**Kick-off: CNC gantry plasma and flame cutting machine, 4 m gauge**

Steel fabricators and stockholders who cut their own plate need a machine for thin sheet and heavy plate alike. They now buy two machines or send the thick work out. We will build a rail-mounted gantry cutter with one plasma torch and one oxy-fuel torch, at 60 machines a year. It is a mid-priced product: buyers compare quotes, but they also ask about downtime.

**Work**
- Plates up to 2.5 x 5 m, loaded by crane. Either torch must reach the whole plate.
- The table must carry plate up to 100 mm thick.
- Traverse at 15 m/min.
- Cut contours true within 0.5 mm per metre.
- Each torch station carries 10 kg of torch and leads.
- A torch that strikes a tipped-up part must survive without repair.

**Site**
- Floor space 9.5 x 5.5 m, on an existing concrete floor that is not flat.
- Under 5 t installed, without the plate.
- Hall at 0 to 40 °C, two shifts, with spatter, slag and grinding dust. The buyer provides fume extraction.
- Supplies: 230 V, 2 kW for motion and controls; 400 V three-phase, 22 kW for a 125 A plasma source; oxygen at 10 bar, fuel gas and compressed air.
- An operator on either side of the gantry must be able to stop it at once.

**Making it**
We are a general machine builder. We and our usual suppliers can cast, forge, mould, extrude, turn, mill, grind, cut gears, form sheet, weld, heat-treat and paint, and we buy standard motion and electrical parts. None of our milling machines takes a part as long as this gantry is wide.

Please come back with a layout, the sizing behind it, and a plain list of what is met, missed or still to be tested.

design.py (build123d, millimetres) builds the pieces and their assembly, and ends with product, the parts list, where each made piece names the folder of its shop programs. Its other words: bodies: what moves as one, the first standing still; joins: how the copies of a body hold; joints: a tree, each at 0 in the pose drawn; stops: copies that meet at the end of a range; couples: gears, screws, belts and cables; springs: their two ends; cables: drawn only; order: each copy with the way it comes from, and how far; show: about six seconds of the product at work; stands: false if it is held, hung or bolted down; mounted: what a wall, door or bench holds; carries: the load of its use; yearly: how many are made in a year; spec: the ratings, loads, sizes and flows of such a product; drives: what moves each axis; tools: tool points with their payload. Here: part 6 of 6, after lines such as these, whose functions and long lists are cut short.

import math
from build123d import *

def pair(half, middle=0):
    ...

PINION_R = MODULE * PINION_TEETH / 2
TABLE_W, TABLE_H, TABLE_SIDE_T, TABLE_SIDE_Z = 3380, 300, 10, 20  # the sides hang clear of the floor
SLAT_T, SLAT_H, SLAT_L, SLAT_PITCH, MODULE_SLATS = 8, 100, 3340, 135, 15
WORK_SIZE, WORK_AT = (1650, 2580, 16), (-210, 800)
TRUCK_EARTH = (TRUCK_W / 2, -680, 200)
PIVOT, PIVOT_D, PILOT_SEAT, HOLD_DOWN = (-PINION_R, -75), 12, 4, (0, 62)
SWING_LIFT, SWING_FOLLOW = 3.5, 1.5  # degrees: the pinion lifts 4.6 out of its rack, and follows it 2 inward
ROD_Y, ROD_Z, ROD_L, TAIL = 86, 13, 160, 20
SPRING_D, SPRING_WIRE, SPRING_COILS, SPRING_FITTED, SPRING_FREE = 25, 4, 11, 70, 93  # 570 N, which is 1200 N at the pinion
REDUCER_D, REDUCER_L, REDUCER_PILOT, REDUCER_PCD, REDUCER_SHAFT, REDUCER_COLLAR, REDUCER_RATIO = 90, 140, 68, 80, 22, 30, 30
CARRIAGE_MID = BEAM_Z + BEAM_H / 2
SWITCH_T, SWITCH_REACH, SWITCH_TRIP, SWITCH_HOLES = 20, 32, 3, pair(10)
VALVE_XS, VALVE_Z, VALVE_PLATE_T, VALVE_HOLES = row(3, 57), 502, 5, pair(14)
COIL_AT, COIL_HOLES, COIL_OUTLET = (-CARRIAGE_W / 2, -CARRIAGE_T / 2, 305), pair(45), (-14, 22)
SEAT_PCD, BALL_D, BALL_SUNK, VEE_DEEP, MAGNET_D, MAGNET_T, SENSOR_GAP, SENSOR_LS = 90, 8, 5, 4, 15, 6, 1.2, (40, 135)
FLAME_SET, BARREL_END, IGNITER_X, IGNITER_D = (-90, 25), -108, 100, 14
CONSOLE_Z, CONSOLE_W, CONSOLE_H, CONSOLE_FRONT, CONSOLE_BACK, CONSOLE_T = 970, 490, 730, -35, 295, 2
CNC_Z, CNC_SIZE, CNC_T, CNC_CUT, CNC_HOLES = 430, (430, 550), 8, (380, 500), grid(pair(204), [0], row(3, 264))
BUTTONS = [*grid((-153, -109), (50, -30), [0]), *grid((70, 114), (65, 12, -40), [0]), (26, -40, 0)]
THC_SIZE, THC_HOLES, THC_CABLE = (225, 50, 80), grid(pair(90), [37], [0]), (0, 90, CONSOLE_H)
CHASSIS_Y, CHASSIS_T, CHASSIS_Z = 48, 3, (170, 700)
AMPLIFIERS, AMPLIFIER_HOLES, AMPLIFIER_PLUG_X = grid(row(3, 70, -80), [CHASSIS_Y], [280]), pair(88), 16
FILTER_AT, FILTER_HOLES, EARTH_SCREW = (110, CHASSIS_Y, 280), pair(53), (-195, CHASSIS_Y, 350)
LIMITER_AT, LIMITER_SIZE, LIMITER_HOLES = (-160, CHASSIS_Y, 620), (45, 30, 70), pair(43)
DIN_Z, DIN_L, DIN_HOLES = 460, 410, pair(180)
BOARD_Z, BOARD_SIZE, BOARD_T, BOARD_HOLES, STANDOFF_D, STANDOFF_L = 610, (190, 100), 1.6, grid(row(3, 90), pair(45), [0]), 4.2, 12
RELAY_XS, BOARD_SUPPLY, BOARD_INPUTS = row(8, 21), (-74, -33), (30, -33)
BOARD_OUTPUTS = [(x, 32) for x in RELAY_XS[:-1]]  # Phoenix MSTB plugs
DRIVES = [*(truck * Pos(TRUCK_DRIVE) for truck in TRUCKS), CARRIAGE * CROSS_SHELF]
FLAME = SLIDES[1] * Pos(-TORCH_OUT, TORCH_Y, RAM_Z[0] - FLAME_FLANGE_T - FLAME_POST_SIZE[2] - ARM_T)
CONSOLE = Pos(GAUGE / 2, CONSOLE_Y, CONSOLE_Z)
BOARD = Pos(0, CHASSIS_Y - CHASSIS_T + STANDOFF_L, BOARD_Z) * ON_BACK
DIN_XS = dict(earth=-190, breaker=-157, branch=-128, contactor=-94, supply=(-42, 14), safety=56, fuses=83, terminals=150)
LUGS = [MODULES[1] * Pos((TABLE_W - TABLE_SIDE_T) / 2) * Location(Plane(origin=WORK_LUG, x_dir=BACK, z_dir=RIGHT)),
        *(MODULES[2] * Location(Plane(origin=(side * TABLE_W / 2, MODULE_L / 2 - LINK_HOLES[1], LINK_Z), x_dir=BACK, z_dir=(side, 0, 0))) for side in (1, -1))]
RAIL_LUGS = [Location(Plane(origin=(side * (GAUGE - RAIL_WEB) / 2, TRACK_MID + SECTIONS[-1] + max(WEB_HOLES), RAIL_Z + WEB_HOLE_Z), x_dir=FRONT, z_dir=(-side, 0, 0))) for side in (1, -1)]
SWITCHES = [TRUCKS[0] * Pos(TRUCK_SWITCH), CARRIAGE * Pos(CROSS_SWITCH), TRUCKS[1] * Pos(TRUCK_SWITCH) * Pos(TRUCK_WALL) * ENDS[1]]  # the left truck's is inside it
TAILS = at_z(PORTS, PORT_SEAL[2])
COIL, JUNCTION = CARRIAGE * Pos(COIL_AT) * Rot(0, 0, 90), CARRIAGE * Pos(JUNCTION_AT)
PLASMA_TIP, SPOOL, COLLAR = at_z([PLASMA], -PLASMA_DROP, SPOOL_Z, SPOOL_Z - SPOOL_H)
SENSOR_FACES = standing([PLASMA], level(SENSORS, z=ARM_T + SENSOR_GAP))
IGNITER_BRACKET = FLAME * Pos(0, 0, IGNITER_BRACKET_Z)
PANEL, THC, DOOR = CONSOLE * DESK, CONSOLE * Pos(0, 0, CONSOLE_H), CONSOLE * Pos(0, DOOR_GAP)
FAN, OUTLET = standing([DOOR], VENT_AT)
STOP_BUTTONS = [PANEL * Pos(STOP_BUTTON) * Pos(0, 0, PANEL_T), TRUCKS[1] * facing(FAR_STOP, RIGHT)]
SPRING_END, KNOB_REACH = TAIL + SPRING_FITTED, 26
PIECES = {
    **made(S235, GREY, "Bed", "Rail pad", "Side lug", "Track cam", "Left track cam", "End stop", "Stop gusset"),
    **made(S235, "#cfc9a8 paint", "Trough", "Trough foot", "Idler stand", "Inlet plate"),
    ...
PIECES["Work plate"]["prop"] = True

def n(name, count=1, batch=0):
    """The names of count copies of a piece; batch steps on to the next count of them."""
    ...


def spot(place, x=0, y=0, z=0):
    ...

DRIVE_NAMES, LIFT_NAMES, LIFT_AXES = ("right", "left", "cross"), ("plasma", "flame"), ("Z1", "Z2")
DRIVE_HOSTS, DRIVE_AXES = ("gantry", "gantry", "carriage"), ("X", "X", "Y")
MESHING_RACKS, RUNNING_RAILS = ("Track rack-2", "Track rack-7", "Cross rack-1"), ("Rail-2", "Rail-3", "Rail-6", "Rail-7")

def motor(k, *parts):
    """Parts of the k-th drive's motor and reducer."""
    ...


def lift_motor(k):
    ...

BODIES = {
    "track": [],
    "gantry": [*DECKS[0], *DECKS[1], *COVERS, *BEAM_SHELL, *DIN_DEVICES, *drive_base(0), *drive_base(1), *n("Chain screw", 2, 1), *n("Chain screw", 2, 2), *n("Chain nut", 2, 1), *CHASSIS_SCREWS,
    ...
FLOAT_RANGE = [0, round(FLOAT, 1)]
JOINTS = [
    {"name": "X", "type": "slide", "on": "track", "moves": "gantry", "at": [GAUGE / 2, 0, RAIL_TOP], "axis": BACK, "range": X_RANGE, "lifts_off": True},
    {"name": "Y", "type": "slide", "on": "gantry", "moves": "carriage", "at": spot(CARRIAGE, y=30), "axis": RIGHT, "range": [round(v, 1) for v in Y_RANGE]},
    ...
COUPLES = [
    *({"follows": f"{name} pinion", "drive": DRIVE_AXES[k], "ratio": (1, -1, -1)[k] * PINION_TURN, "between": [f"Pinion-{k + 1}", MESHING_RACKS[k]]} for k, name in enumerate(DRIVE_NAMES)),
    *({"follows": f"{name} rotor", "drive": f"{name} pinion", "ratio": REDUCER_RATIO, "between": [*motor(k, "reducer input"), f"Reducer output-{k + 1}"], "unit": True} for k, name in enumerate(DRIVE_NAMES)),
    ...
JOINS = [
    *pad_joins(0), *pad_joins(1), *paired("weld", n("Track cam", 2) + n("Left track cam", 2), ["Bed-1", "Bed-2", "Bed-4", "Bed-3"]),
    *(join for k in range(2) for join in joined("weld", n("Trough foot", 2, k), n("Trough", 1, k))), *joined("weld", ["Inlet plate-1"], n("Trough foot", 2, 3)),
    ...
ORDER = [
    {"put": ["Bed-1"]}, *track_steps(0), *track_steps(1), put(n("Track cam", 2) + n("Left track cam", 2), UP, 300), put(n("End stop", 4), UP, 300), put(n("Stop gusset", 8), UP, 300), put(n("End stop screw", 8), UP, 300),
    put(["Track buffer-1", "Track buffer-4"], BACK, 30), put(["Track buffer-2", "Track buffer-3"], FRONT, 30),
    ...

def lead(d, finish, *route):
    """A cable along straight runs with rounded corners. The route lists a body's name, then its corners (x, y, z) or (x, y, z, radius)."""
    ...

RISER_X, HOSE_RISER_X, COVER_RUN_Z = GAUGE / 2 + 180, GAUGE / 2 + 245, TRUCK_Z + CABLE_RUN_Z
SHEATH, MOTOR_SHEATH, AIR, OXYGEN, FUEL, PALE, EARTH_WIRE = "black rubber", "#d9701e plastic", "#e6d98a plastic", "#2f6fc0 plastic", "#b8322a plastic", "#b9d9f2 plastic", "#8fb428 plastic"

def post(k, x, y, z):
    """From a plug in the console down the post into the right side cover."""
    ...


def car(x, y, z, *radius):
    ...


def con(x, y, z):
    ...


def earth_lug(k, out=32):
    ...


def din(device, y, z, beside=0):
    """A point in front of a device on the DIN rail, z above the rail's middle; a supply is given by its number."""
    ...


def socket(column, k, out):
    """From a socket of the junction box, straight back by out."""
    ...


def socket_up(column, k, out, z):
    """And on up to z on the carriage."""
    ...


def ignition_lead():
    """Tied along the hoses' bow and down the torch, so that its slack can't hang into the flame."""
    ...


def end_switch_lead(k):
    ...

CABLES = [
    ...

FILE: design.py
    lead(7, "#e39a9a plastic", "flame torch", spot(FLAME, 24, 0, 180), (*spot(FLAME, IGNITER_X - 10, 0, 180), 50), spot(FLAME, IGNITER_X, 0, 60), spot(IGNITER_BRACKET, IGNITER_X, 0, 90)),
    lead(5, "#b8322a plastic", *ignition_lead()),
    *(lead(4, SHEATH, *socket_up(0, k + 1, 36 - 6 * k, 440), car(x + 20, 50, 480), car(x + 20, 50, VALVE_Z + 55), car(x, 25, VALVE_Z + 55), car(x, 0, VALVE_Z + 55)) for k, x in enumerate(VALVE_XS)),
    lead(4, SHEATH, *socket(0, 0, 26), car(-115, 100, 300), spot(SWITCHES[1], -SWITCH_T / 2, 0, 110), spot(SWITCHES[1], -SWITCH_T / 2, 0, 66)),
    lead(4, SHEATH, *socket(1, 1, 50), car(-127, 84, COIL_AT[2] + 20), spot(COIL, 22, 22, 20)),
    *(lead(4, SHEATH, *socket_up(1, 2 + k, 26 - 6 * k, 385 + 8 * k), car(44 + 6 * k, 40, 400 + 8 * k), car(44 + 6 * k, -30, 400 + 8 * k), (*spot(face)[:2], CARRIAGE_MID + 410, 80),
           "plasma head", spot(face, z=260), spot(face, z=SENSOR_LS[k])) for k, face in enumerate(SENSOR_FACES)),
    *(lead(3, SHEATH, *end_switch_lead(k)) for k in range(4)),
    lead(8, SHEATH, "gantry", con(0, 25, CONSOLE_H + 45), con(0, THC_CABLE[1], CONSOLE_H + 45), con(0, THC_CABLE[1], 690), din("terminals", 150, 200, 45), din("terminals", 85, 130, 45), din("terminals", 85, 45, 45)),
    lead(9, SHEATH, "gantry", din("breaker", 85, 41), din("breaker", 85, 80), din("breaker", 225, 80), con(FILTER_AT[0], 225, 370), con(FILTER_AT[0], 70, 370), con(FILTER_AT[0], 70, FILTER_AT[2] + 45)),
    lead(9, SHEATH, "gantry", con(FILTER_AT[0] - 27.5, 70, 300), con(45, 70, 300), con(45, 75, 380), din("contactor", 75, -80), din("contactor", 75, -39)),
    lead(9, SHEATH, "gantry", con(95, CHASSIS_Y + 40, 300), con(95, 125, 300), con(95, 125, 380), din("branch", 92, -80), din("branch", 92, -41)),
    *(lead(9, SHEATH, "gantry", din("contactor", CHASSIS_Y + 92, 0, 12 * (k - 1)), din("contactor", 240, 0, 12 * (k - 1)), con(x + 55, 240, 145), con(x + AMPLIFIER_PLUG_X, CHASSIS_Y + 70, 145),
           con(x + AMPLIFIER_PLUG_X, CHASSIS_Y + 70, z - 92)) for k, (x, _, z) in enumerate(AMPLIFIERS)),
    *(lead(7, SHEATH, "gantry", din("branch", y, 41), din("branch", y, 90), din(k, y + 20, 90), din(k, y + 20, 62.5)) for k, y in enumerate((86, 96))),
    *(lead(7, SHEATH, "gantry", din(k, CHASSIS_Y + 115, z), din(k, 200, z), din("fuses", 200, z), din("fuses", CHASSIS_Y + 68, z)) for k, z in enumerate(pair(15))),
    lead(7, SHEATH, "gantry", din("fuses", 62, -36, -6), din("fuses", 62, -75, -6), din("safety", 105, -75), din("safety", 105, -50)),
    lead(5, SHEATH, "gantry", din("fuses", 75, -36, 6), din("fuses", 75, -68, 6), din("terminals", 75, -68, -20), din("terminals", 75, -45, -20)),
    lead(7, SHEATH, "gantry", din("safety", 62, 50), din("safety", 62, 80), din("terminals", 62, 80, -40), din("terminals", 62, 45, -40)),
    lead(4, SHEATH, "gantry", din("safety", 76, 50), din("safety", 76, 75), din("contactor", 76, 75), din("contactor", 76, 39)),
    lead(6, SHEATH, "gantry", din("safety", 92, 50), din("safety", 92, 105), spot(CONSOLE * BOARD, *BOARD_SUPPLY, 45), spot(CONSOLE * BOARD, *BOARD_SUPPLY, BOARD_T)),
    *(lead(4, "yellow plastic", "gantry", din("safety", CHASSIS_Y + 115, 5 - 5 * k), din("safety", 213, 5 - 5 * k), con(x + 12, 216, 350), con(x + 12, CHASSIS_Y + 150, 350)) for k, (x, _, _) in enumerate(AMPLIFIERS)),
    *(lead(4, "grey plastic", "gantry", spot(CONSOLE * BOARD, *plug, BOARD_T), spot(CONSOLE * BOARD, *plug, 70 - 5 * k), din("terminals", 127 - 5 * k, 115, -10 - 5 * k), din("terminals", 80, 75, -10 - 5 * k),
           din("terminals", 80, 45, -10 - 5 * k)) for k, plug in enumerate(BOARD_OUTPUTS[:-1])),
    lead(5, "grey plastic", "gantry", *(spot(CONSOLE * BOARD, *BOARD_OUTPUTS[-1], z) for z in (BOARD_T, 90)), *(spot(CONSOLE * Pos(LIMITER_AT), 0, y, 20) for y in (100, LIMITER_SIZE[1]))),
    lead(5, "grey plastic", "gantry", *(spot(CONSOLE * Pos(LIMITER_AT), 0, y, -20) for y in (LIMITER_SIZE[1], 100)), din("terminals", 148, 110, -42), din("terminals", 148, 0, -42), din("terminals", CHASSIS_Y + 68, 0, -42)),
    lead(7, "grey plastic", "gantry", spot(CONSOLE * BOARD, *BOARD_INPUTS, BOARD_T), spot(CONSOLE * BOARD, *BOARD_INPUTS, 80), con(150, 137, 590), con(150, 20, 590)),
    lead(7, "grey plastic", "gantry", con(175, 20, 550), con(175, 150, 520), din("terminals", 150, 0, 25), din("terminals", CHASSIS_Y + 68, 0, 25)),
    *(lead(6, "grey plastic", "gantry", con(160 + 10 * k, 20, 575), con(160 + 10 * k, 255, 535), con(x + 12, 255, 330), con(x + 12, CHASSIS_Y + 150, 330)) for k, (x, _, _) in enumerate(AMPLIFIERS)),
    lead(5, SHEATH, "gantry", spot(STOP_BUTTONS[0], z=-45), spot(STOP_BUTTONS[0], z=-78), con(215, 130, 40), con(215, 170, 400), din("safety", 170, -40), din("safety", CHASSIS_Y + 80.5, -40)),
    lead(3, SHEATH, "gantry", *(spot(PANEL, *BUTTONS[-1][:2], z) for z in (-32, -62)), con(225, 130, 30), con(225, 170, 410), din("safety", 170, -30), din("safety", CHASSIS_Y + 80.5, -30)),
    *(lead(3, "grey plastic", "gantry", spot(PANEL, x, y, -32), spot(PANEL, x, y, -62), con(x + k % 3 * 4, -10, 30), con(x + k % 3 * 4, -10, CNC_Z - CNC_CUT[1] / 2 + 2)) for k, (x, y, _) in enumerate(BUTTONS[:-1])),
    lead(4, EARTH_WIRE, "gantry", din("earth", 60, -28, -5), din("earth", 60, -48, -5), *earth_lug(0, 16)),
    lead(4, EARTH_WIRE, *post(12, DIN_XS["earth"] - 9, 68, DIN_Z - 28), (RISER_X - 24, TRUCK_EARTH[1], COVER_RUN_Z + 10), *earth_lug(1)),
    lead(4, EARTH_WIRE, "gantry", din("earth", 70, 28), din("earth", 70, 70), con(-215, 130, 470), con(-215, 200, 660), *earth_lug(2, 60)),
    *(lead(11, EARTH_WIRE, "track", spot(table, 48, 0, 8), spot(table, 130, 0, 8), (*spot(table, 300, 0, 8)[:2], 6), (*spot(rail, 450, 0, 200)[:2], 6), spot(rail, 230, 0, 70), spot(rail, 130, 0, 8), spot(rail, 48, 0, 8))
      for table, rail in zip(LUGS[1:], RAIL_LUGS)),
    lead(3, SHEATH, "gantry", spot(FAN, 60, -12, 40), spot(FAN, 85, -12, 40), din("fuses", 150, -50, 2), din("fuses", 125, -30, 2), din("fuses", CHASSIS_Y + 47.6, -30, 2)),
]

X_FORCE, Y_FORCE = (round(torque * REDUCER_RATIO * 0.9 / PINION_R * 1000, -2) for torque in (2.4, 1.27))
MESH_FORCE = 79000 * SPRING_WIRE ** 4 / (8 * (SPRING_D - SPRING_WIRE) ** 3 * SPRING_COILS) * (SPRING_FREE - SPRING_FITTED - (ROD_Y - PIVOT[1]) * math.radians(SWING_FOLLOW)) * (ROD_Y - PIVOT[1]) / -PIVOT[1]  # with the pinion its full way inward
PEAK_FORCE = 0.75 * MESH_FORCE / math.tan(math.radians(20)) // 100 * 100  # the amplifiers' torque is limited to this, three quarters of what lets a pinion ride out
TOUCH = TABLE_H + WORK_SIZE[2] - spot(PLASMA_TIP)[2]
product = {
    "name": "CNC gantry plasma and flame cutting machine, 4 m gauge",
    "yearly": 60,
    "pieces": PIECES,

    "bodies": BODIES,
    "joins": JOINS,
    "joints": JOINTS,
    "couples": COUPLES,
    "stops": [
        {"joint": "flame set", "at": FLAME_SET[0], "between": ["Flame torch-1", "Flame arm-1"]}, {"joint": "flame set", "at": FLAME_SET[1], "between": ["Igniter bracket-1", "Flame holder-1"]},
        *({"joint": "torch float", "at": at, "between": [copy, "Plasma arm-1"]} for at, copy in zip(FLOAT_RANGE, ("Seat ball-1", "Spool collar-1"))),
        *({"joint": f"{name} swing", "at": 0, "between": [f"Pinion-{k + 1}", MESHING_RACKS[k]]} for k, name in enumerate(DRIVE_NAMES)),
        *({"joint": f"{name} swing", "at": SWING_LIFT, "between": [f"Swing plate-{k + 1}", f"Shoulder screw-{2 * k + 2}"]} for k, name in enumerate(DRIVE_NAMES)),
    ],
    "springs": [{"copy": f"Mesh spring-{k + 1}", "from": [f"{name} swing", spot(DRIVES[k], TAIL, ROD_Y, ROD_Z)], "to": [DRIVE_HOSTS[k], spot(DRIVES[k], SPRING_END, ROD_Y, ROD_Z)]} for k, name in enumerate(DRIVE_NAMES)],
    "drives": [
        *({"joint": DRIVE_AXES[k], "by": motor(k, "motor stator", "motor rotor"), "rated": min(force, PEAK_FORCE), "peak": PEAK_FORCE, "speed": 250, "brake": False} for k, force in enumerate((X_FORCE, X_FORCE, Y_FORCE))),
        *({"joint": axis, "by": lift_motor(k), "rated": 600, "peak": (600, 1200)[k], "speed": (50, 25)[k], "brake": True} for k, axis in enumerate(LIFT_AXES)),
    ],
    "tools": [{"on": "Plasma nozzle-1", "at": spot(PLASMA_TIP), "payload_kg": 10}, {"on": "Flame nozzle-1", "at": spot(FLAME, z=BARREL_END - 131), "payload_kg": 10}],
    "cables": CABLES,
    "order": ORDER,
    "show": [
        {"move": {"X": 300, "Y": -850, "Z1": 60}, "seconds": 0.8}, {"move": {"Z1": TOUCH}, "seconds": 0.4},
        {"move": {"Z1": TOUCH - 3, "torch float": 3}, "seconds": 0.1}, {"move": {"Z1": TOUCH, "torch float": 0}, "seconds": 0.1}, {"move": {"Z1": TOUCH + 5}, "seconds": 0.1}, {"light": True, "seconds": 0.1},
        {"move": {"X": 1650}, "seconds": 0.9}, {"move": {"Y": 0}, "seconds": 0.6}, {"move": {"X": 300}, "seconds": 0.9}, {"move": {"Y": -850}, "seconds": 0.6}, {"light": False, "seconds": 0.1},
        {"move": {"Z1": 100, "Y": -300}, "seconds": 0.5}, {"move": {"Z2": -95}, "seconds": 0.4}, {"move": {"X": 1100}, "seconds": 0.6}, {"move": {"Z2": 0}, "seconds": 0.3}, {"move": {"X": 0, "Y": 0, "Z1": 0}, "seconds": 0.6},
    ],
    "carries": [{"on": n("Slat", MODULE_SLATS, 1), "newtons": 53000}],  # 100 mm plate on one module
    "stands": False,
    "mounted": [*n("Bed", 4), *n("Trough foot", 8), *n("Levelling foot", 27)],  # beds and troughs are anchored; the table only stands on the floor
    "spec": {
        "grams": 4270000,  # an estimate: gantry 1250 kg, track 1170, table 1850
        "volts": 230, "watts": 2000,  # motion and controls; the plasma source takes 400 V 22 kW besides
        "flows": [{"of": "oxygen", "bar": 10, "in": spot(TAILS[0], z=24), "out": spot(tail, z=24), "bore": 5} for tail in TAILS[1:]],
    },
}
